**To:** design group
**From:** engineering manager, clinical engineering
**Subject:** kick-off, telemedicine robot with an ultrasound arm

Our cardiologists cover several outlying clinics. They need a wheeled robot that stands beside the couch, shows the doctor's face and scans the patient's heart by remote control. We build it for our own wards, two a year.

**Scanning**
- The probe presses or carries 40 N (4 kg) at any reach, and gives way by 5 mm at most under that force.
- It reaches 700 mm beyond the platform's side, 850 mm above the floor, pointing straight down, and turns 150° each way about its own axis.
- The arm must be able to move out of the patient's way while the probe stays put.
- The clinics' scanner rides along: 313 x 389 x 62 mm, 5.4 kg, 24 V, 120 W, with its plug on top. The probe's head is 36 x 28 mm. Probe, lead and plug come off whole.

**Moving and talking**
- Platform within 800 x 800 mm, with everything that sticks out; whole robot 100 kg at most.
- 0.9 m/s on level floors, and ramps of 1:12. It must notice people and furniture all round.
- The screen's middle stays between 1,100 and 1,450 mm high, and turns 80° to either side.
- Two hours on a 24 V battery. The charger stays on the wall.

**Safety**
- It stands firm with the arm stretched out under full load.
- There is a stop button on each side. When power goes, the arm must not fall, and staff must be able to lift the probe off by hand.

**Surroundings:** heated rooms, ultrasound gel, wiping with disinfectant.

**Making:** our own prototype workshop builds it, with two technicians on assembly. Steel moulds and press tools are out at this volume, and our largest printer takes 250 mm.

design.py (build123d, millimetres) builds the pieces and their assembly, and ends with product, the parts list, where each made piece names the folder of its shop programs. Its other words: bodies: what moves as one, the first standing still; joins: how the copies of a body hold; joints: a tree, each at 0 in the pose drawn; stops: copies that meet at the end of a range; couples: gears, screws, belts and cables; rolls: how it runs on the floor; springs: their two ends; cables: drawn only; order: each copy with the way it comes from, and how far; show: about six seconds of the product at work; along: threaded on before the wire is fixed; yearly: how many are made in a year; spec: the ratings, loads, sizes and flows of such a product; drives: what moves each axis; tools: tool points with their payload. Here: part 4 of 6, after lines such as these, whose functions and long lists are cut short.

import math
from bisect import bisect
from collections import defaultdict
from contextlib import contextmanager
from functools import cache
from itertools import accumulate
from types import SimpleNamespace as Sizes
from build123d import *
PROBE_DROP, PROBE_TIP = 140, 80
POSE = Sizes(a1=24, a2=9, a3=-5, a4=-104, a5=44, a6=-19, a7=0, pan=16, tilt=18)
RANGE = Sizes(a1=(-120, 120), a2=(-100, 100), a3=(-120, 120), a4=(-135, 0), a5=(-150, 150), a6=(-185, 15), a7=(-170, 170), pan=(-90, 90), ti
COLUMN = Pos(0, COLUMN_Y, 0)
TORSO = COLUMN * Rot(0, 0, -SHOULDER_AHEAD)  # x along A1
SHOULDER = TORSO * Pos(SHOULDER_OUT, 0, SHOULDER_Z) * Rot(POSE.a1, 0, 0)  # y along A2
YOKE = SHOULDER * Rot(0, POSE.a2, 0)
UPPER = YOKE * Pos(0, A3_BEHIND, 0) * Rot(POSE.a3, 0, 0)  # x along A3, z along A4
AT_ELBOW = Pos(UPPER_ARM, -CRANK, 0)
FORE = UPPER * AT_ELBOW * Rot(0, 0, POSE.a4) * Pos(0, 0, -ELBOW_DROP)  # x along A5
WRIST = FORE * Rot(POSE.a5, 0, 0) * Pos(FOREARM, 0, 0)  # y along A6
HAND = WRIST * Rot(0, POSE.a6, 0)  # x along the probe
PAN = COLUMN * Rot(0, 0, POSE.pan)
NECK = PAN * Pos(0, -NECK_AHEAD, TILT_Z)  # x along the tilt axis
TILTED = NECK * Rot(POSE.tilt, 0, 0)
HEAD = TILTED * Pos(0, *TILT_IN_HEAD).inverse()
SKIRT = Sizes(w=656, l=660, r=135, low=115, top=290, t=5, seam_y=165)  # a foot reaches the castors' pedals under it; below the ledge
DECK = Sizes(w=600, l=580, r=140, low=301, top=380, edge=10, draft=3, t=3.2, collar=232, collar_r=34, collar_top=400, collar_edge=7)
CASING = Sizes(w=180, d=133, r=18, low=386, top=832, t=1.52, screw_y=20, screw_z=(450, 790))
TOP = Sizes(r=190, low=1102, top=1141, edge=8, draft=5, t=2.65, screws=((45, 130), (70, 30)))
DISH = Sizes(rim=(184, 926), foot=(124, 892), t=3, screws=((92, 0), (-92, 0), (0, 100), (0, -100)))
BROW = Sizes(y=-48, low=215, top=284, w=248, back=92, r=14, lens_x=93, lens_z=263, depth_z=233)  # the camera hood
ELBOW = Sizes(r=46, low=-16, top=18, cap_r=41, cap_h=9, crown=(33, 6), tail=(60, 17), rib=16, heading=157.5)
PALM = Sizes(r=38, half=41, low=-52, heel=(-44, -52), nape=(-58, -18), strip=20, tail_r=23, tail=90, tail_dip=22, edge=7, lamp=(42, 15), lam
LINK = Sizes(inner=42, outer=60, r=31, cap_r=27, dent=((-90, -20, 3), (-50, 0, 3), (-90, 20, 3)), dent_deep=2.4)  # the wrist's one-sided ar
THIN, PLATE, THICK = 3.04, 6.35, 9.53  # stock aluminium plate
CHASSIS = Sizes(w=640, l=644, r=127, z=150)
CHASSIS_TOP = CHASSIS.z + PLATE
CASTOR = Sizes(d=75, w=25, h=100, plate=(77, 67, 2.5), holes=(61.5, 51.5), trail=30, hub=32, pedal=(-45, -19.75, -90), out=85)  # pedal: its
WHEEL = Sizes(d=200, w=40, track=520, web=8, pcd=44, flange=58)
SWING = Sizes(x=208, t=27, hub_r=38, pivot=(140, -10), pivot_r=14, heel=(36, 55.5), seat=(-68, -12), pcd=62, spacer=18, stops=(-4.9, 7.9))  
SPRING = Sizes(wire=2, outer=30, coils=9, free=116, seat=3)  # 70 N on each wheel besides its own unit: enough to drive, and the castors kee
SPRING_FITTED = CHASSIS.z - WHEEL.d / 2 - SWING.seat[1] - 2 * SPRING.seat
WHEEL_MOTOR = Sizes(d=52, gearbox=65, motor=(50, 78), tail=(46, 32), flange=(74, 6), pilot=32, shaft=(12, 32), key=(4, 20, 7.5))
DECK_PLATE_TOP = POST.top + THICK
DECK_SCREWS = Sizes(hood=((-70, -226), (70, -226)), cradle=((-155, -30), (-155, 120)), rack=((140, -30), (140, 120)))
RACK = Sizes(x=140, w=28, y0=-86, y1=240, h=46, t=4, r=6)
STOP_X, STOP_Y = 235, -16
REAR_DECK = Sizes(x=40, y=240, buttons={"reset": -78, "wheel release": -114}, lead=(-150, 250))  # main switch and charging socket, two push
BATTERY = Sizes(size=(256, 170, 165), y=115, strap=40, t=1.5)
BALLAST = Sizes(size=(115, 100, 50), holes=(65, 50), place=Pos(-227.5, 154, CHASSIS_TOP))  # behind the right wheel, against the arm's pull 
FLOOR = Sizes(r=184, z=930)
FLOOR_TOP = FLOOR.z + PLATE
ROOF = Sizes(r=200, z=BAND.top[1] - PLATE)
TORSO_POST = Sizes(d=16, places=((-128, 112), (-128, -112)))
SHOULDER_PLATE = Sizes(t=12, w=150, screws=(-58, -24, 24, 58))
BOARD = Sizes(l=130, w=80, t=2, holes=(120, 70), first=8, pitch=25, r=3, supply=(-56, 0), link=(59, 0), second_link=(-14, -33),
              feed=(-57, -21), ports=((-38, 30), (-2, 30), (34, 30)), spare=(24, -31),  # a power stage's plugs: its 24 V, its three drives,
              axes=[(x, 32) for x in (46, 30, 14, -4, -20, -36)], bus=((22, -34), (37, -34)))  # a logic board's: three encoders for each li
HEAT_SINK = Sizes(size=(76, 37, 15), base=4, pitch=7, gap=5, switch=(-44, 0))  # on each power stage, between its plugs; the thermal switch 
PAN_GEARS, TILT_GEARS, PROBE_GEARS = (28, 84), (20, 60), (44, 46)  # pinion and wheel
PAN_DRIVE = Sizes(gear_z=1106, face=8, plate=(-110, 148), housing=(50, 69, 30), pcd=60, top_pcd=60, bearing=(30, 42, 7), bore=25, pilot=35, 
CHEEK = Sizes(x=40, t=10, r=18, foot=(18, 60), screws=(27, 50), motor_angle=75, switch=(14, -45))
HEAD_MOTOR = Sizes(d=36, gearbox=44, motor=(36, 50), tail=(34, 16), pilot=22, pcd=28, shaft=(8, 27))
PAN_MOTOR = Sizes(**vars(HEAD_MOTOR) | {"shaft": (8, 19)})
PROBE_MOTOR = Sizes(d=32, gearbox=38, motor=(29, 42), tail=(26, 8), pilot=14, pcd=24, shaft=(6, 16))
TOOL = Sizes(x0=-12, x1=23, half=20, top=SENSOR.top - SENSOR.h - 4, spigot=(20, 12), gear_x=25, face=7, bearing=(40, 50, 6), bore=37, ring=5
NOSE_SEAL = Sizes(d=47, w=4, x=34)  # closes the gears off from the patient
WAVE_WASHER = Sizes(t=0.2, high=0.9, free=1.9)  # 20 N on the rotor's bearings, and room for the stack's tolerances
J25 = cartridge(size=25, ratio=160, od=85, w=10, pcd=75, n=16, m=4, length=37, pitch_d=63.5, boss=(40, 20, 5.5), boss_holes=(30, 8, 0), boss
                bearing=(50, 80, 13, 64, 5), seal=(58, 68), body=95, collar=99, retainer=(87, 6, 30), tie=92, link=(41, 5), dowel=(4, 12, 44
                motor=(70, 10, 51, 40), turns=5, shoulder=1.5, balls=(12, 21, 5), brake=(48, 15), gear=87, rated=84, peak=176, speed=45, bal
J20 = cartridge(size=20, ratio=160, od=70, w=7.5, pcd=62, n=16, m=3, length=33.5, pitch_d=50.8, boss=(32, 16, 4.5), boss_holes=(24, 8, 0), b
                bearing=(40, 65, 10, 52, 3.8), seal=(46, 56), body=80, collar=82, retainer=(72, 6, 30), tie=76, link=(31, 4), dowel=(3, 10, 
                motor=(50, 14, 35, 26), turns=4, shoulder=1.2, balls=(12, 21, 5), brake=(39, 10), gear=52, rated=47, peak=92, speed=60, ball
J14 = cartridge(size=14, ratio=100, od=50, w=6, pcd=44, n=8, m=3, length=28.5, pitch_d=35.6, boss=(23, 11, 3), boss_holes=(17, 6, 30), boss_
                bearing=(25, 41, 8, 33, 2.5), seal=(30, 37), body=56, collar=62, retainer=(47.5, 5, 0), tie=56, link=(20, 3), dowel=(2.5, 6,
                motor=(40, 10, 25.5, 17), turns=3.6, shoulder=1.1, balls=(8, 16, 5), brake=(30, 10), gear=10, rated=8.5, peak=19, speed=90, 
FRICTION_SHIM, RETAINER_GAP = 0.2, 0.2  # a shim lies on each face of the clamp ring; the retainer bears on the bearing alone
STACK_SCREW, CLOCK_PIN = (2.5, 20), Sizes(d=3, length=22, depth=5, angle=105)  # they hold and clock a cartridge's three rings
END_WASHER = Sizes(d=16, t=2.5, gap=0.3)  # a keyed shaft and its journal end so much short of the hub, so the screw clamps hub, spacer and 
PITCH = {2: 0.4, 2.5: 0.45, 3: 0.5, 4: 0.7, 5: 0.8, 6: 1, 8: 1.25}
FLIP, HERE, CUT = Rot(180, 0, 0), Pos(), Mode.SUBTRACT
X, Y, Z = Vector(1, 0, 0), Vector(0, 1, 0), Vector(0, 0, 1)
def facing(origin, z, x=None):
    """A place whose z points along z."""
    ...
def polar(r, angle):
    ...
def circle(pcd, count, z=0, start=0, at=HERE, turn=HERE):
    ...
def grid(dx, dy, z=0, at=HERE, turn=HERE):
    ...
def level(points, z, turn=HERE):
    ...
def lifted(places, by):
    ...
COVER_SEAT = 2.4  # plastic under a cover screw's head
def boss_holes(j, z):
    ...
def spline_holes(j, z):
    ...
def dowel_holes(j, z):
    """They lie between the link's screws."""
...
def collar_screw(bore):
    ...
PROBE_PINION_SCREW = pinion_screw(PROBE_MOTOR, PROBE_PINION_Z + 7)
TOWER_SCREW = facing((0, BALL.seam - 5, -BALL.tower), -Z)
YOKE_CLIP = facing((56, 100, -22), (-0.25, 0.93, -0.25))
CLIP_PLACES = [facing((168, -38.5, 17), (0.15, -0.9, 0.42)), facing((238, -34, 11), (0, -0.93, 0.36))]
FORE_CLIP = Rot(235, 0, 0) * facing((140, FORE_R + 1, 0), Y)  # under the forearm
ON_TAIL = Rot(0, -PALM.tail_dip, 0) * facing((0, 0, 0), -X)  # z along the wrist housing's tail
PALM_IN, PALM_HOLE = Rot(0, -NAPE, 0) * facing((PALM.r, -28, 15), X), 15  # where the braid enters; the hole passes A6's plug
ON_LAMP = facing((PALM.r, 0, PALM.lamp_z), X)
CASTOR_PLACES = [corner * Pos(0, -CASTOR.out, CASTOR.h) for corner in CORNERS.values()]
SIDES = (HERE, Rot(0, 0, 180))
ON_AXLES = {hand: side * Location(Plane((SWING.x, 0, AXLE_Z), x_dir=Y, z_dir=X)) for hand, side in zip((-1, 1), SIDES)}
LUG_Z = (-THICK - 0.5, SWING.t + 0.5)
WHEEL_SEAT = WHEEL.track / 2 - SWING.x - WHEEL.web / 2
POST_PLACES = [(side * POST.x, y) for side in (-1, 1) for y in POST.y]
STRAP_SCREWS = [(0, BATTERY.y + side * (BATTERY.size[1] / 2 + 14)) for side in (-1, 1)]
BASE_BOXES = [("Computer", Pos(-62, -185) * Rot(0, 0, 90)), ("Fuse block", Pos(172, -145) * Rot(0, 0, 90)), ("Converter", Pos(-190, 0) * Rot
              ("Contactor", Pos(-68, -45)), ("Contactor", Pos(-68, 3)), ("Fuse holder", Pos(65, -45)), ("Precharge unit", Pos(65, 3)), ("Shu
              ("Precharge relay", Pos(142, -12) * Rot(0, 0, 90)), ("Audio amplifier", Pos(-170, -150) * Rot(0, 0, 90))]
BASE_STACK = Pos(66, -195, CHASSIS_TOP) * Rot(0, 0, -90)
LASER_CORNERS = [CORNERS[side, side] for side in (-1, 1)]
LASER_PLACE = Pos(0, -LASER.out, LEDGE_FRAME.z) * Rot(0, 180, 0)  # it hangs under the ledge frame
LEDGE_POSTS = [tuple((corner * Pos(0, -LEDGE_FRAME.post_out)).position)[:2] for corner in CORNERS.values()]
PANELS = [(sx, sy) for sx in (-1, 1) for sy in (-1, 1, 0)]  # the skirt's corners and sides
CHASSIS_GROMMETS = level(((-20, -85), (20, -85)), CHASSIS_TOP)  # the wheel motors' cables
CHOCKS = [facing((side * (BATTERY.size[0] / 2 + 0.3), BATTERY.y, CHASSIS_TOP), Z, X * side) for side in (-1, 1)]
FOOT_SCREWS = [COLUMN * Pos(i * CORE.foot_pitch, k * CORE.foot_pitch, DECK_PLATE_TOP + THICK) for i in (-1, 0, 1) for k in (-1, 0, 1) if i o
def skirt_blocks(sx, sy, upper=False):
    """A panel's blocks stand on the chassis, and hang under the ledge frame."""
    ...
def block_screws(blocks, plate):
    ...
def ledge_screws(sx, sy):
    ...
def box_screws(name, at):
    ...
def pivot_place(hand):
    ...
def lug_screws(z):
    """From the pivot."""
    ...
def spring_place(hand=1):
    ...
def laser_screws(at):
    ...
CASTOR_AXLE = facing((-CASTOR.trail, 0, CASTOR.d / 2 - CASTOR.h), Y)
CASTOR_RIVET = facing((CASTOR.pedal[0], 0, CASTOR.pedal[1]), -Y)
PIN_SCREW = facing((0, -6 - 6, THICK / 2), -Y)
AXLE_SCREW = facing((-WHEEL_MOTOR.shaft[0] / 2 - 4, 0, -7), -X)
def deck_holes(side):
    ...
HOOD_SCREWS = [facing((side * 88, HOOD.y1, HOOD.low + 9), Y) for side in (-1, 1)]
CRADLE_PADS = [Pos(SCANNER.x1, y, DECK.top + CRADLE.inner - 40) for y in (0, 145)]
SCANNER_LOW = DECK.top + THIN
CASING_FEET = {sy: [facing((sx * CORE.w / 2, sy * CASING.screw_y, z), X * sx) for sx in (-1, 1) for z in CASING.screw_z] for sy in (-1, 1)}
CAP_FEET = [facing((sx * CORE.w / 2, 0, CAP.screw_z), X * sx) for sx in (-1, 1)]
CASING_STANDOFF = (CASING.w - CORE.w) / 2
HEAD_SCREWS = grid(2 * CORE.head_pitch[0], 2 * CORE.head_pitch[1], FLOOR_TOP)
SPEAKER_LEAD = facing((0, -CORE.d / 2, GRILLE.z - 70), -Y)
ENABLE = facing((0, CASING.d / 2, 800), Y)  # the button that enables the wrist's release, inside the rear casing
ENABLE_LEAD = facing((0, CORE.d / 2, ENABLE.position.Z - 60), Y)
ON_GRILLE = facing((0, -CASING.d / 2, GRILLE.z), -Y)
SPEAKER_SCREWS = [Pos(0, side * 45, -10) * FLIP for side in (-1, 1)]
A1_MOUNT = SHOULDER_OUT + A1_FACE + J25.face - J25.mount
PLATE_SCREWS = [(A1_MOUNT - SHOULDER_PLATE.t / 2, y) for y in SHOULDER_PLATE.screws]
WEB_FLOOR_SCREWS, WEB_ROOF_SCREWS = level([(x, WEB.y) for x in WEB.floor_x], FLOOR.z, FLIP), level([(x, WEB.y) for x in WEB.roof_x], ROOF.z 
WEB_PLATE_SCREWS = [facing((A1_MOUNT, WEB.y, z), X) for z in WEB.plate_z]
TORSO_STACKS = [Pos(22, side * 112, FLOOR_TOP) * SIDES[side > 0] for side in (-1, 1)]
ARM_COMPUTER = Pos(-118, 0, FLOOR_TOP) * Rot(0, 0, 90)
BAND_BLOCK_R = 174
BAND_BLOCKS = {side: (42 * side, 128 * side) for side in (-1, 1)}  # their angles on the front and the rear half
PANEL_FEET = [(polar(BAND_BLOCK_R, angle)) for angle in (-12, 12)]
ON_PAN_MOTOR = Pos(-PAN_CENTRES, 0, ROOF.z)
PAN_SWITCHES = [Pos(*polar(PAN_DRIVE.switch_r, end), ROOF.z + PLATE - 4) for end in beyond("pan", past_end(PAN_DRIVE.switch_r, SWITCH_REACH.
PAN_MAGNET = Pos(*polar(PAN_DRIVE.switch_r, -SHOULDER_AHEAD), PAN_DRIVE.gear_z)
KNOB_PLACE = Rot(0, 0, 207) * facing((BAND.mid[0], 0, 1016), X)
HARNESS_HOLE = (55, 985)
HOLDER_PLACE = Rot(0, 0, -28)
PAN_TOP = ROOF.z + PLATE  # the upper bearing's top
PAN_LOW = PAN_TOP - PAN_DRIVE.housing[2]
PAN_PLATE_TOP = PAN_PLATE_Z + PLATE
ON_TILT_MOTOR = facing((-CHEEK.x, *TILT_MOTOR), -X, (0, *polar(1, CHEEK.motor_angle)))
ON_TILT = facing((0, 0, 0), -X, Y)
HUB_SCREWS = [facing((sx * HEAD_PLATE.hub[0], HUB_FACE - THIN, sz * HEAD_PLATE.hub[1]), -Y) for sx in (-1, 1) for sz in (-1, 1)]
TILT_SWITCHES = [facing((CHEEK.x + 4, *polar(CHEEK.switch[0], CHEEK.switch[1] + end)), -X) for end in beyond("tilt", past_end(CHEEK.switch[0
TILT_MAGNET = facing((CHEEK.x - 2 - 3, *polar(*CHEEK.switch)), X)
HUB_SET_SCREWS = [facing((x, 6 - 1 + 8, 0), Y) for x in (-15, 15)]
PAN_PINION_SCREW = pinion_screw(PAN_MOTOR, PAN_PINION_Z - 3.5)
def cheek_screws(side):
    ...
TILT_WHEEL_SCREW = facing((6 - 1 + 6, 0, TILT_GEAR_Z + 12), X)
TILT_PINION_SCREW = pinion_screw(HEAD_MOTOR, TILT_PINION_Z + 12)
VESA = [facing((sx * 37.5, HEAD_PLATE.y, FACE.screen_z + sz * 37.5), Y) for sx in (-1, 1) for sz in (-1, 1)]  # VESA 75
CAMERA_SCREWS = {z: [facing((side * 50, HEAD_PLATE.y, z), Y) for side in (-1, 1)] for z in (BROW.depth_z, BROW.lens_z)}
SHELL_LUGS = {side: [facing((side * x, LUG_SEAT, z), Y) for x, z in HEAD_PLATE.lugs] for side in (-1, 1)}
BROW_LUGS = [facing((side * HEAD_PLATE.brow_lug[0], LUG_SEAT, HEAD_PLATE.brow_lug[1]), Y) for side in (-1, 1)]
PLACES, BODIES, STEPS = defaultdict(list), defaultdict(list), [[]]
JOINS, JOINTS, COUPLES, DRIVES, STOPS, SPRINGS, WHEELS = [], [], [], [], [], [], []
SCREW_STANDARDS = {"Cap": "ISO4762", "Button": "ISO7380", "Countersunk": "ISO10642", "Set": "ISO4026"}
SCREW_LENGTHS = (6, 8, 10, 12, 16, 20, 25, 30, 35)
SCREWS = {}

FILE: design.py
class Link:
    """A body, and a frame in which its pieces are placed."""

    def __init__(self, body, frame=HERE):
        self.body, self.frame = body, frame

    def at(self, place, body=None):
        return Link(body or self.body, self.frame * place)

    def point(self, point=(0, 0, 0)):
        return [round(c, 3) for c in (self.frame * Pos(*point)).position]

    def way(self, way=Z):
        return [round(c, 6) for c in ((self.frame * Pos(*way)).position - self.frame.position).normalized()]

    def copy(self, name, place=HERE):
        PLACES[name].append(self.frame * place)
        BODIES[self.body].append(f"{name}-{len(PLACES[name])}")
        return BODIES[self.body][-1]

    def step(self, copies, way=Z, travel=150, then=None):
        """With then, the copies come from that way before they go in from way."""
        route = {"path": [[travel * c for c in self.way(way)], [150 * c for c in self.way(then)]]} if then else {"from": self.way(way), "travel": travel}
        STEPS[-1].append({"put": copies, **route} if STEPS[-1] else {"put": copies})
        return copies

    def put(self, name, way=Z, place=HERE, travel=150, **joins):
        """One copy that comes from way; joins names the copies that it is joined to, by kind."""
        copy, = self.step([self.copy(name, place)], way, travel)
        JOINS.extend([copy, other, kind] for kind, others in joins.items() for other in (others if isinstance(others, list) else [others]))
        return copy

    def fit(self, name, places, travel=30, then=None):
        """Copies that each come along their own z."""
        ways = defaultdict(list)
        for place in places:
            ways[tuple(Link("", place).way())].append(self.copy(name, place))
        return [copy for way, copies in ways.items() for copy in self.step(copies, way, travel, then)]

    def screws(self, kind, m, length, places, travel=0, then=None):
        name = f"{kind} screw M{m}x{length}"
        SCREWS[name] = {"bought": f"{SCREW_STANDARDS[kind]} M{m}x{length}"}
        self.fit(name, places, travel or length + 8, then)

    def tapping_screws(self, places):
        return self.fit("Tapping screw", places, 16)

    @contextmanager
    def aside(self, name, way=Z, travel=200):
        """What is put inside is built aside, and then comes from way as one."""
        STEPS.append([])
        yield
        steps = STEPS.pop()
        STEPS[-1].append({"group": name, "steps": steps})
        self.step(["@" + name], way, travel)

    def via(self, *points):
        """Points of a cable on this link; a place gives a point and, by its x, the cable's heading there."""
        return [(self.body, Vector(self.at(p).point()), self.at(p).way(X)) if isinstance(p, Location) else (self.body, Vector(self.point(p)), None) for p in points]

    def hinge(self, name, moves, axis=Z, **words):
        """A hinge through the origin of the frame of moves."""
        JOINTS.append({"name": name, "type": "hinge", "on": self.body, "moves": moves.body, "at": moves.point(), "axis": moves.way(axis), **words})

    def cover(self, name, way, feet, length=8, travel=120):
        copy = self.put(name, way, travel=travel)
        self.screws("Cap", 3, length, lifted(feet, COVER_SEAT), 50)
        return copy


def longest(most):
    return max(length for length in SCREW_LENGTHS if length <= most)


def span(axis):
    return [end - getattr(POSE, axis) for end in getattr(RANGE, axis)]


def ball_bearing(kind, fixed, turning, z, way, seat=None):
    """Puts a bearing in, pressed into the seat if one is named, and gives its inner ring."""
    outer, inner = fixed.step([fixed.copy(f"Bearing {kind} outer ring", Pos(0, 0, z)), turning.copy(f"Bearing {kind} inner ring", Pos(0, 0, z))], way, 70)
    JOINS.extend([[outer, seat, "press"]] if seat else [])  # a transition fit: seats and journals have the bearing's nominal size, and shoulders locate it
    return inner


def dowels(link, size, places, piece):
    """Presses pins half way into the holes that sink from the places."""
    d, length, _ = size
    JOINS.extend([pin, piece, "press"] for pin in link.fit(f"Dowel {d}x{length}", lifted(places, -length / 2), 15))


def push_button(name, seat, body, cap, way, stroke):
    """Puts in a bought button whose cap stands along the seat's z, and gives its body."""
    button = seat.at(HERE, name)
    parts = seat.step([seat.copy(body), button.copy(cap)], way, 40)
    JOINTS.append({"name": name, "type": "slide", "on": seat.body, "moves": name, "at": seat.point(), "axis": seat.way(-Z), "range": [0, stroke], "holds_by": parts})
    return parts[0]


def gear_motor(name, fixed, turning):
    return fixed.step([fixed.copy(f"{name} case"), turning.copy(f"{name} shaft")], -Z, 60)


def meshed(motor, wheel, teeth, body):
    """The pinion's link, turned so that its teeth mesh with the wheel's."""
    seen = Link("", motor.frame.inverse() * wheel.frame)
    line, tooth = (math.degrees(math.atan2(v[1], v[0])) for v in (seen.point(), seen.way(X)))
    return motor.at(Rot(0, 0, line + 180 / teeth[0] - (tooth - line - 180) * teeth[1] / teeth[0]), body)


def spur_drive(name, fixed, pinion, teeth, between, motor, **rating):
    fixed.hinge(name + " pinion", pinion)
    sense = round(Vector(pinion.way()).dot(Vector(next(j["axis"] for j in JOINTS if j["name"] == name))))
    COUPLES.append({"follows": name + " pinion", "drive": name, "ratio": -sense * teeth[1] / teeth[0], "between": between})
    DRIVES.append({"joint": name, "by": motor, **rating})


def cartridge_joint(name, axis, a, parent, child, housing_link, direction):
    """Builds one joint cartridge, and declares its axis, rotor and drive."""
    j, hub_link = a.j, child if housing_link is parent else parent
    case, out = housing_link.at(a.housing), hub_link.at(a.hub)
    rotor, n = case.at(HERE, name + " rotor"), j.size
    housing = case.put(f"Gear housing {n}")
    case.put("Clocking pin", Z, clock_hole(j, j.rim - CLOCK_PIN.depth), 15, press=housing)
    case.step([case.copy(f"Roller bearing {n} outer ring"), out.copy(f"Roller bearing {n} inner ring")], -Z, 40)
    with case.aside(name + " retainer", -Z, 30):
        retainer = case.put(f"Bearing retainer {n}")
        case.put(f"Lip seal {n}", -Z, travel=15, press=retainer)
        for place in switch_places(j, [a.switch]):
            case.put("End switch", -Z, place, 15, glue=retainer)
    case.screws("Countersunk", 3, 10, retainer_holes(j, j.race_low - 4))
    with out.aside(name + " hub", -Z, 40):
        dowels(out, j.dowel, dowel_holes(j, j.face), out.put(f"Output hub {n}"))
    out.put(f"Friction shim {n}", Z, Pos(0, 0, j.race), 50)
    out.put(f"Race shim {n}", Z, Pos(0, 0, j.race), 50)
    out.put(f"Clamp ring {n}", travel=50)
    out.put(f"Friction shim {n}", Z, Pos(0, 0, j.cup - FRICTION_SHIM), 50)
    flexspline = out.put(f"Flexspline {n}", travel=50)
    out.screws("Cap", j.boss_m, longest(j.boss[2] + 2.5 + 2 * j.boss_m + 1), boss_holes(j, j.cup + j.boss[2]))
    case.put(f"Circular spline {n}", travel=30)
    case.screws("Cap", j.m, longest(j.w + 2 * j.m + 1), spline_holes(j, j.w))
    with case.aside(name + " motor", Z, 40):
        cup = case.put(f"Motor cup {n}")
        stator = case.put(f"Stator {n}", -Z, travel=50, glue=cup)
        case.put(f"Wave washer {j.balls[1]}", -Z, Pos(0, 0, j.rear + 5), 50)
        with case.aside(name + " shaft", -Z, 80):
            shaft = rotor.put(f"Rotor shaft {n}")
            magnets = rotor.put(f"Rotor {n}", -Z, travel=60, glue=shaft)
            rear = ball_bearing(j.ball_type, case, rotor, j.rear, Z)
        with case.aside(name + " shield", -Z, 50):
            shield = case.put(f"Bearing shield {n}")
            front = ball_bearing(j.ball_type, case, rotor, j.front, Z, shield)
            case.put(f"Bearing cap {j.balls[1]}", Z, Pos(0, 0, j.shield + 3), 15)
            case.screws("Countersunk", j.cap[3], 6, cap_holes(j, j.shield))
        JOINS.extend([ring, shaft, "press"] for ring in (front, rear))
        rotor.put(f"Bearing spacer {j.balls[0]}", -Z, Pos(0, 0, j.w + j.proud), 30)
        if j.key:
            rotor.fit("Key {0}x{0}x{1}".format(*j.key), [key_place(j)], 8, -Z)
        cam = rotor.put(f"Wave generator {n}", -Z, travel=30)
        if j.key:
            rotor.put("End washer", -Z, travel=15)
            rotor.screws("Countersunk", 3, 8, [Pos(0, 0, -END_WASHER.t) * FLIP])
        else:
            rotor.screws("Set", 3, 4, [cam_screw(j)])
        case.screws("Set", 4, 4, [grease_port(j) * Pos(0, 0, -0.2)])
        case.step([case.copy(f"Brake {n} body"), rotor.copy(f"Brake {n} disc")], Z, 40)
        reader, _ = case.step([case.copy(f"Encoder {n} reader"), rotor.copy(f"Encoder {n} wheel")], Z, 20)
        case.screws("Countersunk", 3, j.brake[1] + 10, brake_holes(j, j.tail))
        case.put(f"Joint plug {n}", Z, plug_place(j), 30, glue=reader if j is J25 else cup)
    case.screws("Countersunk", *STACK_SCREW, stack_holes(j, j.mount))
    at = case.point()
    JOINTS.append({"name": name, "type": "hinge", "on": parent.body, "moves": child.body, "at": at, "axis": child.way(direction), "range": span(axis)})
    JOINTS.append({"name": rotor.body, "type": "hinge", "on": case.body, "moves": rotor.body, "at": at, "axis": child.way(direction)})
    COUPLES.append({"follows": rotor.body, "drive": name, "ratio": -j.ratio if housing_link is parent else j.ratio, "between": [cam, flexspline], "unit": True})
    DRIVES.append({"joint": name, "by": [stator, magnets], "rated": j.rated, "peak": j.peak, "speed": j.speed, "brake": True})


def tie(link, a):
    """Screws a cartridge's housing to its link."""
    length, centre = longest(a.ring + a.j.mount - a.j.rim + 2 * a.j.m + 2.5), a.housing * Pos(0, 0, a.j.mount + a.ring)
    if a is A1:
        link.screws("Cap", a.j.m, length, tie_screws(a), 80, Z)
    else:
        for place in tie_screws(a):
            link.screws("Cap", a.j.m, length, [place], length + 2, place.position - centre.position if a in (A3, A5) else None)


def bolt_hub(link, a):
    link.screws("Cap", a.j.link[1], longest(a.grip + 2 * a.j.link[1] + 1), hub_screws(a))


def switch_magnet(link, a, piece):
    link.at(magnet_place(a)).put("Switch magnet", Z, Pos(0, 0, -3), 8, glue=piece)


def board_stack(link, names):
    z = 0
    for name in names:
        gap = BOARD.pitch if z else BOARD.first
        link.fit(f"Standoff M3x{gap}", grid(*BOARD.holes, z), 15)
        piece = link.put(name, Z, Pos(0, 0, z + gap), 30)
        z += gap + BOARD.t
        if name == "Power stage":
            link.put("Heat sink", Z, Pos(0, 0, z), 30, glue=piece)
            link.put("Thermal switch", Z, Pos(*HEAT_SINK.switch, z), 30, glue=piece)  # soldered
    link.screws("Cap", 3, 6, grid(*BOARD.holes, z))


base = Link("frame")
column, torso = base.at(COLUMN), base.at(TORSO)
shoulder, yoke, upper, fore = Link("shoulder", SHOULDER), Link("yoke", YOKE), Link("upper arm", UPPER), Link("forearm", FORE)
wrist, hand, probe = Link("wrist", WRIST), Link("hand", HAND), Link("probe", HAND * ON_PROBE)
pan, neck, tilted, head = Link("neck", PAN), Link("neck", NECK), Link("head", TILTED), Link("head", HEAD)

def wheel_unit(side, hand, chassis):
    axle, pivot, seat = ON_AXLES[hand], pivot_place(hand), spring_place(hand)
    fixed, arm, wheel = base.at(axle), Link(f"{side} swing arm", axle), Link(f"{side} wheel", axle)
    upper_seat = seat * Pos(0, 0, SPRING_FITTED + 2 * SPRING.seat) * FLIP
    fixed.fit("Spring seat", [upper_seat])
    fixed.screws("Countersunk", 4, 12, lifted([upper_seat], 7))
    spring = fixed.put("Wheel spring", -Y, seat * Pos(0, 0, SPRING.seat), 40)
    with fixed.aside(f"{side} wheel unit", -Y, 120):
        swing = arm.put("Swing arm" if hand > 0 else "Left swing arm")
        arm.put("Pivot bush", Z, pivot, 40, press=swing)
        rings = [ball_bearing(6004, arm, wheel, z, -Z, swing) for z in (12, 0)]
        wheel.put("Wheel axle", travel=60, press=rings)
        arm.put("Motor spacer", -Z, travel=40)
        motor = gear_motor("Wheel motor", arm.at(Pos(0, 0, -SWING.spacer)), wheel.at(Pos(0, 0, -SWING.spacer)))
        arm.screws("Cap", 5, 35, circle(SWING.pcd, 4, -SWING.spacer - WHEEL_MOTOR.flange[1], 45, turn=FLIP))
        wheel.screws("Set", 4, 4, [AXLE_SCREW])
        arm.fit("Spring seat", [seat])
        arm.screws("Countersunk", 4, 16, lifted([seat], 7))
        fixed.put("Pivot pin", Z, pivot, 60)
        for z, way in zip(LUG_Z, (-Z, Z)):
            fixed.put("Pivot lug", way, pivot * Pos(0, 0, z), 30)
            fixed.screws("Set", 4, 6, [pivot * Pos(0, 0, z) * PIN_SCREW])
        tyre = wheel.put("Drive wheel", travel=50)
        wheel.screws("Cap", 6, 16, circle(WHEEL.pcd, 4, WHEEL_SEAT + WHEEL.web, 45))
    fixed.screws("Cap", 5, 16, lifted([pivot * place for z in LUG_Z for place in lug_screws(z)], PLATE))
    fixed.hinge(arm.body, arm.at(pivot), Z * hand, range=list(SWING.stops))
    STOPS.extend({"joint": arm.body, "at": end, "between": [swing, chassis]} for end in SWING.stops)
    SPRINGS.append({"copy": spring, "from": [arm.body, arm.at(seat).point((0, 0, SPRING.seat))], "to": [base.body, fixed.at(upper_seat).point((0, 0, SPRING.seat))]})
    arm.hinge(wheel.body, wheel)
    DRIVES.append({"joint": wheel.body, "by": motor, "rated": 10, "peak": 20, "speed": 630, "brake": True})
    WHEELS.append([wheel.body, tyre])


def build_platform():
    chassis = base.put("Chassis")
    base.fit("Chassis grommet", CHASSIS_GROMMETS)
    for side, hand in (("left", -1), ("right", 1)):
        wheel_unit(side, hand, chassis)
    for k, place in enumerate(CASTOR_PLACES, 1):
        fork = Link(f"castor fork {k}", Pos(place.position) * Rot(0, 0, -90))
        wheel, pedal = fork.at(HERE, f"castor wheel {k}"), fork.at(HERE, f"castor pedal {k}")
        base.put("Castor pad", -Z, place, 30)
        parts = base.step([base.copy("Castor plate", place), fork.copy("Castor fork"), wheel.copy("Castor wheel"), pedal.copy("Castor pedal")], -Z, 30)
        for nut in grid(*CASTOR.holes, -CASTOR.plate[2], place, FLIP):  # held in from the side while the bolts are driven
            base.put("Lock nut", nut.position - place.position + Z * CASTOR.plate[2], nut, 20)
        base.screws("Cap", 8, 70, grid(*CASTOR.holes, CHASSIS_TOP - CASTOR.h, place))
        base.hinge(fork.body, fork)
        fork.hinge(wheel.body, wheel.at(CASTOR_AXLE))
        fork.hinge(pedal.body, pedal.at(CASTOR_RIVET), range=[0, 15], holds_by=[parts[1], parts[3]])
        WHEELS.append([wheel.body, parts[2]])
    floor = base.at(Pos(0, 0, CHASSIS_TOP))
    base.fit("Skirt block", CHOCKS)  # these two keep the battery from sliding sideways
    base.screws("Cap", 4, 12, block_screws(CHOCKS, PLATE))
    floor.put("Battery", Z, Pos(0, BATTERY.y), rests=chassis)
    floor.put("Battery strap", Z, Pos(0, BATTERY.y), 200)
    floor.screws("Cap", 4, 8, level(STRAP_SCREWS, BATTERY.t))
    base.put("Ballast", Z, BALLAST.place)
    base.screws("Cap", 6, 16, grid(*BALLAST.holes, -PLATE, BALLAST.place, FLIP))
    for name, place in BASE_BOXES:
        floor.put(name, Z, place)
        floor.screws("Cap", 4, 8, box_screws(name, place))
    board_stack(base.at(BASE_STACK), ["Logic board", "Power stage"])
    floor.fit("Ledge post", level(LEDGE_POSTS, 0))
    base.screws("Cap", 6, 16, level(LEDGE_POSTS, CHASSIS.z, FLIP))
    with base.aside("ledge frame"):
        base.put("Ledge frame")
        for corner in map(base.at, LASER_CORNERS):
            corner.put("Laser scanner", -Z, LASER_PLACE, 30)
            corner.screws("Cap", 4, 6, laser_screws(LASER_PLACE))
    base.screws("Cap", 6, 16, level(LEDGE_POSTS, SKIRT.top))
    floor.fit("Base post", level(POST_PLACES, 0))
    base.screws("Cap", 8, 20, level(POST_PLACES, CHASSIS.z, FLIP))
    base.put("Deck plate")
    base.screws("Cap", 8, 25, level(POST_PLACES, DECK_PLATE_TOP))


def build_column():
    with column.aside("column"):
        core = column.put("Column core")
        column.put("Column foot", -Z, weld=core)  # TIG fillet welds
        column.put("Column head", Z, weld=core)
    base.screws("Cap", 8, 20, FOOT_SCREWS)
    column.fit("Column grommet", [SPEAKER_LEAD, ENABLE_LEAD])
    column.fit(f"Standoff M4x{CASING_STANDOFF:.0f}", CASING_FEET[1] + CASING_FEET[-1] + CAP_FEET)
    with column.aside("front casing", -Y):
        casing = column.put("Front casing")
        grille = column.at(ON_GRILLE)
        grille.put("Grille", -Z, travel=30, glue=casing)
        grille.put("Loudspeaker", -Z, travel=30)
        grille.tapping_screws(SPEAKER_SCREWS)
    with column.aside("rear casing", Y):
        column.put("Rear casing")
        push_button("release enable", column.at(ENABLE * Pos(0, 0, DECK.t)), "Push button body", "Push button cap", -Z, 2)
        column.at(ENABLE).put("Panel nut", Z, Pos(0, 0, CASING.t), 40)
    column.screws("Button", 4, 8, lifted(CASING_FEET[1] + CASING_FEET[-1], CASING_STANDOFF + CASING.t))
    cap = column.put("Column cap")
    column.screws("Button", 4, 10, lifted(CAP_FEET, CASING_STANDOFF + 3))
    column.put("Column window", -Y, glue=cap)


def close_platform():
    for sx, sy in PANELS:
        turn, lower, upper = SIDES[(sy or -sx) > 0], skirt_blocks(sx, sy), skirt_blocks(sx, sy, True)
        kind = "side" if not sy else "slotted corner" if sx == sy else "plain corner"
        with base.aside(f"skirt {sx} {sy}", Vector(sx, sy, 0), 100):
            panel = base.put(f"Skirt {kind}", Z, turn)
            for place in lower + upper:
                base.at(place).put("Skirt block", X, travel=20, glue=panel)
        base.screws("Cap", 4, 12, block_screws(lower, PLATE))
        base.screws("Countersunk", 4, 10, block_screws(upper, THIN))
        base.put(f"Ledge {kind}", Z, turn, 30)
        base.screws("Countersunk", 4, 16, ledge_screws(sx, sy))
    base.fit("Deck spacer", level(deck_holes(1) + deck_holes(-1), DECK_PLATE_TOP))
    for name, side in (("left", 1), ("right", -1)):
        with base.aside(f"{name} deck", X * side, 350):
            base.put(f"{name.title()} deck")
            rear = base.at(Pos(side * REAR_DECK.x, REAR_DECK.y, DECK.top))
            if side > 0:
                knob = rear.at(HERE, "main switch")
                parts = rear.step([rear.copy("Main switch body"), knob.copy("Main switch knob")], -Z, 40)
                rear.hinge(knob.body, knob, range=[0, 90], holds_by=parts)
            else:
                rear.put("Charging socket", -Z, travel=40)
                base.put("Deck grommet", Z, Pos(*REAR_DECK.lead, DECK.top), 20)
                for job, x in REAR_DECK.buttons.items():
                    seat = base.at(Pos(x, REAR_DECK.y, DECK.top))
                    push_button(job, seat, "Push button body", "Push button cap", -Z, 2)
                    seat.put("Panel nut", Z, travel=40)
            rear.put("Panel nut", Z, travel=40)
            stop = base.at(Pos(side * STOP_X, STOP_Y, DECK.top))
            button = stop.at(HERE, f"{name} stop")
            parts = stop.step([stop.copy("Stop button body"), button.copy("Stop button head")], Z, 40)
            stop.put("Stop button nut", -Z, travel=30)
            stop.put("Stop button contacts", -Z, travel=30)
        JOINTS.append({"name": button.body, "type": "slide", "on": base.body, "moves": button.body, "at": stop.point(), "axis": [0, 0, -1], "range": [0, 5], "holds_by": parts})  # the twist that frees it is left out
    foot = base.put("Camera foot")
    base.screws("Cap", 4, 30, level(DECK_SCREWS.hood, DECK.top + 5))
    base.put("Low camera", glue=foot)  # by double-sided tape
    base.put("Camera hood")
    base.tapping_screws(HOOD_SCREWS)
    base.put("Rack")
    base.screws("Button", 4, 25, level(DECK_SCREWS.rack, DECK.top + RACK.t))
    cradle = base.put("Cradle")
    base.screws("Countersunk", 4, 25, level(DECK_SCREWS.cradle, SCANNER_LOW))
    pads = [base.put("Scanner pad", -X, place, 20, glue=cradle) for place in CRADLE_PADS]
    scanner = base.step([base.copy(name) for name in ("Scanner body", "Scanner screen", "Scanner lid", "Probe plug")], Z, 60)[0]
    JOINS.append([scanner, cradle, "rests"])
    JOINS.extend([scanner, pad, "glue"] for pad in pads)  # each pad is two self-adhesive halves that part by hand


def build_pan_drive():
    roof = torso.put("Torso roof")
    for place in PAN_SWITCHES:
        torso.put("End switch", Z, place, 15, glue=roof)
    housing = torso.put("Pan housing", -Z)
    torso.screws("Cap", 4, 10, circle(PAN_DRIVE.pcd, 4, ROOF.z - 5, 45, turn=FLIP))
    top = ball_bearing(6806, torso, pan, PAN_TOP - PAN_DRIVE.bearing[2], Z, housing)
    motor_seat = torso.at(ON_PAN_MOTOR)
    pinion = meshed(motor_seat, pan, PAN_GEARS, "pan pinion")
    motor = gear_motor("Pan motor", motor_seat, pinion)
    motor_seat.screws("Cap", 3, 12, circle(HEAD_MOTOR.pcd, 4, PLATE, 45))
    gear = pinion.put("Pan pinion", travel=40)
    pinion.screws("Set", 3, 4, [PAN_PINION_SCREW])
    spindle = pan.put("Pan spindle", travel=70, press=top)  # a tube through the empty lower seat backs the inner ring
    JOINS.append([ball_bearing(6806, torso, pan, PAN_LOW, -Z, housing), spindle, "press"])  # pressed on both rings at once, with the spindle's gear on the anvil
    pan.put("Switch magnet", Z, PAN_MAGNET, 15, glue=spindle)
    pan.put("Pan collar", -Z, Pos(0, 0, PAN_LOW), 30)
    pan.screws("Set", 3, 4, [Pos(0, 0, PAN_LOW) * collar_screw(PAN_DRIVE.bearing[0])])
    base.hinge("pan", pan, range=span("pan"))
    spur_drive("pan", base, pinion, PAN_GEARS, [gear, spindle], motor, rated=8, peak=12, speed=60)


def build_torso():
    with torso.aside("torso"):
        torso.put("Torso floor")
        plate = torso.put("Shoulder plate")
        torso.put("Harness bush", -X, facing((A1_MOUNT - SHOULDER_PLATE.t, *HARNESS_HOLE), -X), 30, press=plate)
        torso.put("Shoulder web")
        torso.screws("Countersunk", 6, 25, WEB_PLATE_SCREWS)
        torso.screws("Countersunk", 6, 20, WEB_FLOOR_SCREWS)
        torso.fit("Torso post", level(TORSO_POST.places, FLOOR_TOP))
        torso.screws("Cap", 6, 16, level(PLATE_SCREWS + list(TORSO_POST.places), FLOOR.z, FLIP))
        column.fit("Standoff M4x35", level(DISH.screws, FLOOR.z, FLIP))
        column.put("Dish", -Z)
        column.screws("Button", 4, 10, level(DISH.screws, DISH.foot[1], FLIP))
    column.screws("Cap", 8, 16, HEAD_SCREWS)
    for name, turn in (("Shoulder panel", HERE), ("Service panel", SIDES[1])):
        torso.at(turn).put(name, X)
        torso.at(turn).screws("Cap", 4, 10, level(PANEL_FEET, FLOOR_TOP + 5))
    with torso.aside("A1", X):
        cartridge_joint("A1", "a1", A1, torso, shoulder, torso, X)
    tie(torso, A1)
    torso.put("Arm computer", Z, ARM_COMPUTER, 200)
    torso.screws("Cap", 4, 8, box_screws("Arm computer", ARM_COMPUTER))
    board_stack(torso.at(TORSO_STACKS[0]), ["Logic board", "Power stage"])
    board_stack(torso.at(TORSO_STACKS[1]), ["Logic board", "Power stage", "Power stage"])


def close_torso():
    """Bands and roof go on when the arm's cables are plugged in."""
    for name, side in (("Front band", -1), ("Rear band", 1)):
        with torso.aside(name.lower(), Y * side):
            band = torso.put(name)
            for angle in BAND_BLOCKS[side]:
                torso.at(Rot(0, 0, angle)).put("Band block", -X, travel=20, glue=band)
            if side < 0:
                torso.at(KNOB_PLACE).put("Cable knob", travel=20, glue=band)
                torso.at(HOLDER_PLACE).put("Lead holder", X, travel=30, glue=band)
        torso.screws("Cap", 4, 10, level([polar(BAND_BLOCK_R, angle) for angle in BAND_BLOCKS[side]], FLOOR_TOP + 5))
    with torso.aside("roof"):
        build_pan_drive()
    torso.screws("Cap", 6, 16, level(PLATE_SCREWS + list(TORSO_POST.places), PAN_TOP) + WEB_ROOF_SCREWS)


def build_neck():
    axle = tilted.at(ON_TILT)
    pan.put("Pan plate")
    rings = []
    for name, side in (("Motor cheek", -1), ("Plain cheek", 1)):
        with neck.aside(name.lower(), X * side, 60):
            cheek = neck.put(name)
            rings.append(ball_bearing(6801, neck.at(ON_TILT), axle, -side * (CHEEK.x + 2.5) - 2.5, Z * side, cheek))
            if side < 0:
                motor_seat = neck.at(ON_TILT_MOTOR)
                pinion = meshed(motor_seat, axle, TILT_GEARS, "tilt pinion")
                motor = gear_motor("Tilt motor", motor_seat, pinion)
                motor_seat.screws("Countersunk", 3, 16, circle(HEAD_MOTOR.pcd, 4, CHEEK.t, 45))
                gear = pinion.put("Tilt pinion", travel=40)
                pinion.screws("Set", 3, 4, [TILT_PINION_SCREW])
            else:
                for place in TILT_SWITCHES:
                    neck.put("End switch", -X, place, 15, glue=cheek)
        neck.screws("Cap", 5, 16, lifted(cheek_screws(side), PLATE))
        if side < 0:
            with axle.aside("tilt shaft", -Z, 100):
                shaft = axle.put("Tilt shaft")
                hub = tilted.put("Tilt hub", X)
                tilted.put("Switch magnet", X, TILT_MAGNET, 15, glue=hub)
                tilted.screws("Set", 5, 8, HUB_SET_SCREWS)
                axle.put("Tilt shim", Z, Pos(0, 0, CHEEK.x - 2), 50)
                axle.put("Tilt shim", -Z, Pos(0, 0, -CHEEK.x), 30)
    JOINS.extend([ring, shaft, "press"] for ring in rings)
    wheel = axle.put("Tilt wheel", travel=40)
    axle.screws("Set", 4, 6, [TILT_WHEEL_SCREW])
    neck.hinge("tilt", tilted, X, range=span("tilt"))
    spur_drive("tilt", neck, pinion, TILT_GEARS, [gear, wheel], motor, rated=8, peak=12, speed=45, brake=True)


def build_head():
    with pan.aside("neck"):
        build_neck()
    pan.screws("Cap", 5, 12, circle(PAN_DRIVE.top_pcd, 4, PAN_PLATE_TOP, 45))
    feet = [(side * x, y) for x, y in TOP.screws for side in (-1, 1)]
    pan.fit("Standoff M4x18", level(feet, PAN_PLATE_TOP))
    pan.put("Left torso top", X, travel=220)
    pan.put("Right torso top", -X, travel=220)
    pan.screws("Button", 4, 10, level(feet, TOP.top + 0.1))  # the sheet thins least on its flat top
    head.put("Head plate", -Y)
    tilted.screws("Countersunk", 4, 10, HUB_SCREWS)
    monitor = head.put("Monitor", -Y)
    head.screws("Cap", 4, 10, VESA)
    for name, z in (("Depth camera", BROW.depth_z), ("Stereo camera", BROW.lens_z)):
        camera = head.put(name, -Y)
        head.screws("Cap", 3, 8, CAMERA_SCREWS[z])
    for name, side in (("Left head shell", 1), ("Right head shell", -1)):
        head.put(name, X * side)
        head.screws("Cap", 3, 6, SHELL_LUGS[side], 130)
    head.put("Head hood", Y)
    head.screws("Cap", 3, 6, BROW_LUGS, 130)
    head.put("Bezel", -Y, glue=monitor)  # both are held by double-sided tape
    head.put("Visor", -Y, glue=camera)


def build_tool():
    frame = hand.put("Tool frame")
    for place in A7_SWITCHES:
        hand.put("End switch", -X, place, 15, glue=frame)
    fixed = hand.at(ON_PROBE)
    front = ball_bearing(6708, fixed, probe, TOOL.x1 - TOOL.bearing[2], Z, frame)
    motor_seat = hand.at(ON_PROBE_MOTOR)
    pinion = meshed(motor_seat, probe, PROBE_GEARS, "A7 pinion")
    motor = gear_motor("Probe motor", motor_seat, pinion)
    hand.screws("Countersunk", 3, 10, probe_motor_screws())
    gear = pinion.put("Probe pinion", travel=30)
    pinion.screws("Set", 4, 4, [PROBE_PINION_SCREW])
    sleeve = probe.put("Probe sleeve", travel=80, press=front)  # a tube through the empty rear seat backs the inner ring
    JOINS.append([ball_bearing(6708, fixed, probe, TOOL.x0, -Z, frame), sleeve, "press"])  # pressed on both rings at once, with the sleeve's nose on the anvil
    collar = probe.at(ON_SLEEVE_COLLAR)
    with collar.aside("sleeve collar", -Z, 30):
        collar.put("Switch magnet", Y, A7_MAGNET, 10, glue=collar.put("Sleeve collar"))
    collar.screws("Set", 3, 4, [collar_screw(TOOL.bearing[0])])
    with hand.aside("probe collar", X, 70):
        fixed.put("Nose seal", Z, Pos(0, 0, NOSE_SEAL.x), 15, press=hand.put("Probe collar"))
    hand.hinge("A7", probe, range=span("a7"))
    spur_drive("A7", hand, pinion, PROBE_GEARS, [gear, sleeve], motor, rated=4, peak=6, speed=120)


def fit_probe():
    """The probe goes in last, head first, so its lead is threaded through nothing."""
    grip = hand.at(Pos(0, 0, -PROBE_DROP), probe.body)
    with grip.aside("probe", -X, 110):
        grip.step([grip.copy("Probe"), grip.copy("Probe lens")])
        grip.put("Probe insert", Y, HERE, 30)
        grip.put("Probe insert", -Y, FLIP, 30)
    probe.screws("Set", 3, 8, PROBE_SCREWS)


def build_hand():
    with hand.aside("wrist bracket"):
        hand.put("Wrist bracket")
        hand.put("Force sensor", -Z, travel=30)
        hand.screws("Cap", 3, 12, SENSOR_SCREWS)
        hand.put("Tool spigot", -Z, travel=30)
        hand.screws("Countersunk", 3, 8, SPIGOT_SCREWS)
    with hand.aside("A6", Y):
        cartridge_joint("A6", "a6", A6, wrist, hand, hand, Y)
    tie(hand, A6)
    with hand.aside("tool", -Z, 40):
        build_tool()
    hand.screws("Set", 5, 8, [TOOL_LOCK])
    with hand.aside("inner wrist shell", Y):
        inner = hand.put("Inner wrist shell")
        hand.put("Sensor amplifier", -Y, ON_TAIL, 50, glue=inner)
    hand.screws("Cap", 3, 8, lifted(PALM_FEET[1], COVER_SEAT))
    with hand.aside("wrist strip", -Y):
        strip = hand.put("Wrist strip")
        bezel = push_button("wrist button", hand.at(ON_LAMP), "Lamp bezel", "Wrist lamp", Z, 1)
    JOINS.append([bezel, strip, "glue"])
    JOINS.append([strip, inner, "glue"])
    outer = hand.cover("Outer wrist shell", -Y, PALM_FEET[-1])
    hand.fit("Wrist grommet", [PALM_IN], 15)
    hand.put("Encoder cap", -Y, facing((0, -PALM.half, 0), -Y), 30, glue=outer)
    for name, side in (("Left tool shell", 1), ("Right tool shell", -1)):
        hand.cover(name, Y * side, BLUE_FEET[side])
        hand.screws("Cap", 3, 10, lifted(TOOL_FEET[side], 3 + COVER_SEAT))


def link_piece(link, name, a, way):
    """A link's frame piece with the magnet for the end switches of the joint that drives it."""
    with link.aside(name.lower(), way):
        switch_magnet(link, a, link.put(name))


def motor_socket(link, size, piece, screw_length):
    s = SOCKETS[size]
    seat = link.at(s.a.housing)
    dowels(seat, s.dowel, socket_dowels(s), piece)
    seat.put(f"Motor socket {size}", -Z)
    seat.screws("Cap", s.m, screw_length, socket_screws(s))


def build_arm():
    link_piece(shoulder, "Shoulder bracket", A1, X)
    bolt_hub(shoulder, A1)
    with shoulder.aside("A2", Y):
        cartridge_joint("A2", "a2", A2, shoulder, yoke, shoulder, Y)
    tie(shoulder, A2)
    shoulder.cover("Shoulder shell", -Y, BALL_FEET)
    shoulder.cover("Shoulder lid", -Y, LID_FEET)
    shoulder.put("Tower cap", -Y, travel=40)
    shoulder.tapping_screws([TOWER_SCREW])
    with yoke.aside("yoke", Y):
        piece = yoke.put("Yoke")
        switch_magnet(yoke, A2, piece)
        switch_magnet(yoke, A3, piece)
        yoke.put("Yoke toe", -Y, travel=30, glue=piece)
        with yoke.aside("A3", X):
            cartridge_joint("A3", "a3", A3, yoke, upper, upper, X)
        bolt_hub(yoke, A3)
    bolt_hub(yoke, A2)
    with upper.aside("upper arm", X):
        beam = upper.put("Upper arm beam")
        switch_magnet(upper, A4, beam)
        motor_socket(upper, 20, beam, 16)
    tie(upper, A3)
    for name, side in (("Top", 1), ("Bottom", -1)):
        yoke.cover(f"{name} yoke cover", Z * side, YOKE_FEET[side])
        upper.cover(f"{name} root cover", Z * side, BEAM_FEET[side][:2])
        upper.cover(f"{name} elbow cover", Z * side, BEAM_FEET[side][2:])
    with fore.aside("forearm", -Z):
        motor_socket(fore, 14, fore.put("Elbow bracket"), 12)
        with fore.aside("A5", X):
            cartridge_joint("A5", "a5", A5, fore, wrist, fore, X)
        tie(fore, A5)
        with fore.aside("A4", Z):
            cartridge_joint("A4", "a4", A4, upper, fore, fore, Z)
        tie(fore, A4)
    bolt_hub(upper, A4)
    upper.put("Elbow cap", Z, AT_ELBOW * Rot(0, 0, ELBOW.heading), 40)
    upper.screws("Cap", 3, 8, lifted([CAP_FOOT], COVER_SEAT))
    fore.cover("Inner forearm cover", Y, FORE_FEET[1])
    fore.cover("Outer forearm cover", -Y, FORE_FEET[-1])
    with wrist.aside("wrist frame", X):
        piece = wrist.put("Wrist frame")
        switch_magnet(wrist, A5, piece)
        switch_magnet(wrist, A6, piece)
    bolt_hub(wrist, A5)
    with wrist.aside("hand", -Y):
        build_hand()
    bolt_hub(wrist, A6)
    covers = [wrist.cover(f"{name} wrist cover", Z * side, LINK_FEET[side]) for name, side in (("Top", 1), ("Bottom", -1))]
    wrist.screws("Countersunk", 3, 10, lifted([LINK_SIDE_FOOT], 4))
    wrist.put("Wrist disc", Y, facing((0, LINK.outer, 0), Y), 30, glue=covers[0])
    for link, name, places in ((yoke, "Cable clip", [YOKE_CLIP]), (upper, "Cable clip", CLIP_PLACES), (fore, "Braid clip", [FORE_CLIP])):
        link.fit(name, places)
        link.tapping_screws(lifted(places, 3))
    fit_probe()


build_platform()
build_column()
close_platform()
build_torso()
build_arm()
close_torso()
build_head()


# ---------------------------------------------------------------- pieces
ALU, SHEET_ALU, STAINLESS = "aluminium 6061-T6", "aluminium 5052-H32", "stainless steel 303"
WHITE, BLUE_PAINT, BLACK = "white paint", "#12409a paint", "black plastic"
MADE = [
    (ALU, "aluminium", ["Chassis", "Castor pad", "Swing arm", "Left swing arm", "Pivot lug", "Spring seat", "Motor spacer", "Base post", "Deck plate", "Deck spacer", "Skirt block", "Ledge post", "Ledge frame", "Column core", "Column foot", "Column head",
                        "Torso floor", "Torso roof", "Torso post", "Shoulder plate", "Shoulder web", "Pan housing", "Pan collar", "Pan plate", "Motor cheek", "Plain cheek", "Tilt hub", "Head plate",
                        "Shoulder bracket", "Yoke", "Motor socket 20", "Motor socket 14", "Upper arm beam", "Elbow bracket", "Wrist frame", "Wrist bracket", "Tool frame"]),
    (ALU, "aluminium", [f"{name} {j.size}" for j in (J25, J20, J14) for name in ("Gear housing", "Bearing retainer", "Output hub", "Bearing shield", "Motor cup")]),
    ("aluminium 7075-T6", "aluminium", [f"Clamp ring {j.size}" for j in (J25, J20, J14)]),  # their rims are sprung against the output bearings
    (ALU, "#b5202a anodised", ["Sleeve collar"]),
    (SHEET_ALU, "aluminium", ["Battery strap", "Cradle"]),
    (SHEET_ALU, WHITE, ["Front casing", "Rear casing"]),
    (STAINLESS, "stainless steel", ["Wheel axle", "Pivot pin", "Pan spindle", "Tilt shaft", "Tilt pinion", "Tool spigot", "Probe sleeve", "Rotor shaft 25", "Rotor shaft 20", "Rotor shaft 14",
                                    "Bearing cap 21", "Bearing cap 16", "Bearing spacer 12", "Bearing spacer 8", "End washer"]),
    ("phosphor bronze", "bronze", ["Pivot bush", "Pan pinion", "Tilt wheel", "Probe pinion"]),
    ("spring steel", "bright steel", ["Wheel spring"]),
    ("ABS", "white plastic", ["Skirt slotted corner", "Skirt plain corner", "Skirt side", "Ledge slotted corner", "Ledge plain corner", "Ledge side", "Left deck", "Right deck", "Dish", "Left torso top", "Right torso top", "Cable knob"]),
    ("ABS", BLUE_PAINT, ["Front band", "Rear band"]),
    ("ABS", BLACK, ["Camera hood", "Band block"]),
    ("acrylic", "clear", ["Rack"]),
    ("acrylic", BLACK, ["Bezel", "Visor"]),
    ("PETG", WHITE, ["Column cap", "Lead holder", "Left head shell", "Right head shell", "Head hood", "Shoulder shell", "Shoulder lid", "Tower cap", "Top yoke cover", "Bottom yoke cover", "Yoke toe", "Top root cover", "Bottom root cover",
                     "Top elbow cover", "Bottom elbow cover", "Inner forearm cover", "Outer forearm cover", "Top wrist cover", "Bottom wrist cover", "Inner wrist shell", "Outer wrist shell", "Probe collar"]),
    ("PETG", "white plastic", ["Cable clip", "Braid clip", "Probe insert"]),
    ("PETG", BLUE_PAINT, ["Shoulder panel", "Service panel", "Elbow cap", "Left tool shell", "Right tool shell"]),
    ("PETG", "#8d9094 plastic", ["Grille", "Wrist disc", "Wrist strip", "Encoder cap"]),
    ("PETG", BLACK, ["Column window", "Camera foot"]),
    ("FR4", "green", ["Logic board", "Power stage"]),
    ("steel", "black paint", ["Ballast"]),
]


def bought(name, material, finish, grams, threads=()):
    return {"bought": name, "material": material, "finish": finish, "grams": grams, **({"threads": list(threads)} if threads else {})}


def thread(place, m, depth, male=False):
    """A thread that sinks from a place."""
    return {"male": male, "d": m, "pitch": PITCH.get(m, 1.5), "from": Link("", place).point(), "to": Link("", place).point((0, 0, -depth))}


def threads(places, m, depth):
    return [thread(place, m, depth) for place in places]


def unit(name, material, finish, parts):
    """The parts of one bought unit: piece, grams and any threads."""
    return {piece: bought(name, material, finish, *rest) for piece, *rest in parts}

def cartridge_parts(j, spline, motor, roller, brake):
    n, (outside, stack, _, bore) = j.size, j.motor
    cam_thread = [] if j.key else [thread(cam_screw(j) * Pos(0, 0, j.hub / 2 - cam_screw(j).position.X), 3, (j.hub - j.shaft) / 2)]
    return (unit(f"strain wave reducer, high-torque cup component set {n}, {j.ratio} to 1, {j.gear} N m{', keyed hub' if j.key else ''}", "alloy steel", "bright steel", [(f"Circular spline {n}", spline[0]), (f"Flexspline {n}", spline[1]), (f"Wave generator {n}", spline[2], cam_thread)])
            | unit(f"frameless torque motor {outside} x {stack}, bore {bore}, {motor[2]} N m, 24 V", "steel", "copper", [(f"Stator {n}", motor[0]), (f"Rotor {n}", motor[1])])
            | unit("crossed roller bearing {} x {} x {}".format(*j.bearing), "bearing steel", "bright steel", [(f"Roller bearing {n} outer ring", roller[0]), (f"Roller bearing {n} inner ring", roller[1])])
            | unit(f"spring-applied brake {brake[1]} N m, 24 V, {j.brake[0]} x {j.brake[1]}", "steel", "blackened steel", [(f"Brake {n} body", brake[0]), (f"Brake {n} disc", round(brake[0] / 10))])
            | unit(f"absolute multi-turn magnetic encoder, battery-backed, 4096 counts, RS-485 and A/B outputs, 5 V, {j.brake[0] + 1} x 4", "pa6", BLACK, [(f"Encoder {n} reader", round(j.brake[0] / 5)), (f"Encoder {n} wheel", 2)])
            | {f"Friction shim {n}": bought(f"diamond-coated friction shim for a size {n} strain wave cup", "steel", "grey steel", round(j.bearing[0] ** 2 / 1300, 1))}
            | {f"Race shim {n}": bought(f"steel shim ring for a {j.bearing[0]} mm inner ring, from a set of 0.2 to 0.36 in steps of 0.02", "steel", "bright steel", round(j.bearing[0] ** 2 / 1400, 1))}
            | {f"Joint plug {n}": bought("keyed latching plug and socket {} x {} x {}, 3 power and 11 signal poles".format(*j.plug), "pa6", BLACK, round(math.prod(j.plug) / 500, 1))}
            | {f"Lip seal {n}": bought("rotary lip seal {} x {} x 3".format(*j.seal), "rubber NBR", "black rubber", round(j.seal[0] / 15))})


def motor_parts(piece, name, motor, grams):
    holes = [] if motor is WHEEL_MOTOR else threads(circle(motor.pcd, 4, start=45), 3, 7)
    return unit(name, "steel", "grey steel", [(f"{piece} case", grams, holes), (f"{piece} shaft", round(0.006 * motor.shaft[0] ** 2 * (motor.shaft[1] + 10)))])


CASTOR_NAME = "swivel castor with a total-lock brake, top plate 77 x 67, 75 x 25 rubber, 60 kg"
STOP_NAME = "low emergency stop button for a 22 mm hole, 40 mm head, latching, 2 NC"
SWITCH_NAME = "rotary battery switch for a 22 mm hole, 32 V 100 A, with detents"
SCANNER_NAME = "portable cardiac ultrasound scanner with the probe's plug, video output and Ethernet, 24 V 120 W"
PROBE_NAME = "phased array cardiac ultrasound probe, 2 to 4 MHz"
LAMP_NAME = "lit push button 40 x 17 with a guard rim, momentary, 24 V 2 A, with a green LED 24 V 0.5 W"
BUTTON_NAME = "push button for a 22 mm hole, momentary, 2 NO, 24 V 5 A"
PIECES = {name: {"folder": name.lower().replace(" ", "_"), "material": material, "finish": finish} for material, finish, names in MADE for name in names} | SCREWS | {
    **cartridge_parts(J25, (210, 84, 126), (192, 72, 0.75), (157, 113), (170, 0.62)),
    **cartridge_parts(J20, (130, 56, 84), (112, 49, 0.42), (93, 67), (75, 0.32)),
    **cartridge_parts(J14, (45, 18, 27), (72, 27, 0.125), (29, 21), (42, 0.14)),
    **motor_parts("Wheel motor", "planetary gear motor 52 mm, 24 V 150 W, 26 to 1, 10 N m, with key, encoder and brake", WHEEL_MOTOR, 1700),
    **motor_parts("Pan motor", "planetary gear motor 36 mm, 24 V 20 W, 60 rpm, 3 N m, with encoder", PAN_MOTOR, 420),
    **motor_parts("Tilt motor", "planetary gear motor 36 mm, 24 V 20 W, 60 rpm, 3 N m, with encoder and brake", HEAD_MOTOR, 470),
    **motor_parts("Probe motor", "planetary gear motor 32 mm, 24 V 20 W, 22 rpm, 4.5 N m, with encoder", PROBE_MOTOR, 310),
    **{f"Bearing {kind} {ring} ring": {"bought": f"BEARING {kind}"} for kind in (688, 6004, 6801) for ring in ("inner", "outer")},
    **unit("thin section ball bearing 6708, 40 x 50 x 6, sealed", "bearing steel", "bright steel", [("Bearing 6708 inner ring", 9), ("Bearing 6708 outer ring", 14)]),
    **unit("thin section ball bearing 6806, 30 x 42 x 7, sealed", "bearing steel", "bright steel", [("Bearing 6806 inner ring", 10), ("Bearing 6806 outer ring", 16)]),
    "Nose seal": bought("rotary lip seal 40 x 47 x 4", "rubber FKM", "grey rubber", 4),
    **{f"Standoff M{m}x{length}": bought(f"brass standoff M{m} x {length}, with a stud", "brass", "brass", round(length * across ** 2 / 140, 1),
                                         [thread(HERE, m, 2 * m, True), thread(Pos(0, 0, length), m, 2 * m)]) for m, length, across in ((3, 8, 5.5), (3, 25, 5.5), (4, 18, 7), (4, 35, 7), (4, 40, 7))},
    **{f"Dowel {d}x{length}": bought(f"hardened dowel pin {d} m6 x {length}, steel, ISO 8734", "steel", "bright steel", round(0.0062 * d * d * length, 2)) for d, length, _ in (j.dowel for j in (J25, J20, J14))},
    **{f"Wave washer {seat}": bought(f"wave spring washer for a {seat} mm bearing seat, {WAVE_WASHER.free} high unloaded, 20 N at {WAVE_WASHER.high}", "spring steel", "bright steel", grams) | {"flexible": True} for seat, grams in ((21, 0.2), (16, 0.1))},
    **{f"Key {w}x{w}x{length}": bought(f"parallel key DIN6885 A {w} x {w} x {length}, steel C45", "steel", "bright steel", round(0.0072 * w * w * length, 2)) for w, length, *_ in (J25.key, J20.key)},
    "Clocking pin": {"bought": f"ISO2338 {CLOCK_PIN.d}x{CLOCK_PIN.length}"},
    "Tapping screw": {"bought": "TAPPING 2.9x9.5"},
    "Lock nut": {"bought": "ISO7040 M8"},
    "Switch magnet": {"bought": "MAGNET 4x3"},
    "End switch": bought("Hall end switch 4 x 4, 5 V, open collector, unipolar, operates at 5 mT", "pa6", BLACK, 0.3),
    "Tilt shim": bought("steel spacer ring for a 12 mm shaft, 15 x 2", "steel", "bright steel", 1),
    "Castor plate": bought(CASTOR_NAME, "zinc steel", "zinc steel", 153),
    "Castor fork": bought(CASTOR_NAME, "zinc steel", "zinc steel", 232),
    "Castor pedal": bought(CASTOR_NAME, "zinc steel", "black paint", 39),
    "Castor wheel": bought(CASTOR_NAME, "rubber", "grey", 92),
    "Drive wheel": bought("drive wheel 200 x 40, polyurethane on aluminium, 4 holes on 44", "aluminium", "dark grey rubber", 1250),
    "Stop button body": bought(STOP_NAME, "pa6", BLACK, 14, [thread(HERE, 22, 13, True)]),
    "Stop button head": bought(STOP_NAME, "pa6", "red plastic", 14),
    "Stop button nut": bought(STOP_NAME, "pa6", "grey plastic", 4, [thread(Pos(0, 0, -DECK.t), 22, 6)]),
    "Stop button contacts": bought(STOP_NAME, "pa6", "grey plastic", 28),
    "Battery": bought("lithium iron phosphate battery 24 V 40 Ah, 80 A, with protection board and thermistor", "abs", "dark grey plastic", 9600),
    "Computer": bought("fanless computer with Wi-Fi, video capture, HDMI, USB, Ethernet and CAN, 12 V 35 W", "aluminium", "black paint", 1100),
    "Arm computer": bought("fanless real-time computer with Ethernet and two CAN ports, 12 V 25 W", "aluminium", "black paint", 950),
    "Fuse block": bought("blade fuse block, 32 V 100 A, two feeds of five ways, with negative bus and cover", "pa6", BLACK, 190),
    "Main switch body": bought(SWITCH_NAME, "pa6", BLACK, 110, [thread(Pos(0, 0, 7), 22, 7 + DECK.t, True)]),
    "Main switch knob": bought(SWITCH_NAME, "pa6", BLACK, 5),
    "Charging socket": bought("keyed charging socket for a 22 mm hole, 2 poles, 30 V 16 A", "pa6", BLACK, 25, [thread(Pos(0, 0, 7), 22, 7 + DECK.t, True)]),
    "Push button body": bought(BUTTON_NAME, "pa6", BLACK, 24, [thread(Pos(0, 0, 7), 22, 7 + DECK.t, True)]),
    "Push button cap": bought(BUTTON_NAME, "pa6", "grey plastic", 2),
    "Panel nut": bought("ring nut M22 x 1.5", "pa6", BLACK, 2, [thread(Pos(0, 0, 6), 22, 6)]),
    "Deck grommet": bought("push-in rubber grommet for a 20 mm hole, 20 x 15, 3 mm panel", "rubber NBR", "black rubber", 2),
    "Column grommet": bought("push-in rubber grommet for a 12 mm hole, 12 x 8, 4 mm panel", "rubber NBR", "black rubber", 1),
    "Chassis grommet": bought("push-in rubber grommet for a 20 mm hole, 20 x 15, 6.4 mm panel", "rubber NBR", "black rubber", 2.5),
    "Wrist grommet": bought("split push-in rubber grommet for a 15 mm hole, 15 x 10, 2.5 mm panel", "rubber NBR", "light grey rubber", 1),
    "Harness bush": bought("split rubber cable bush for a 24 mm hole and a 20 mm sleeve", "rubber NBR", "black rubber", 3.5),
    "Converter": bought("DC converter 24 V to 12 V, 150 W", "aluminium", "aluminium", 280),
    "Safety relay": bought("two-channel safety relay 24 V, with monitored reset, contactor feedback and a signal output", "pa6", "yellow plastic", 180),
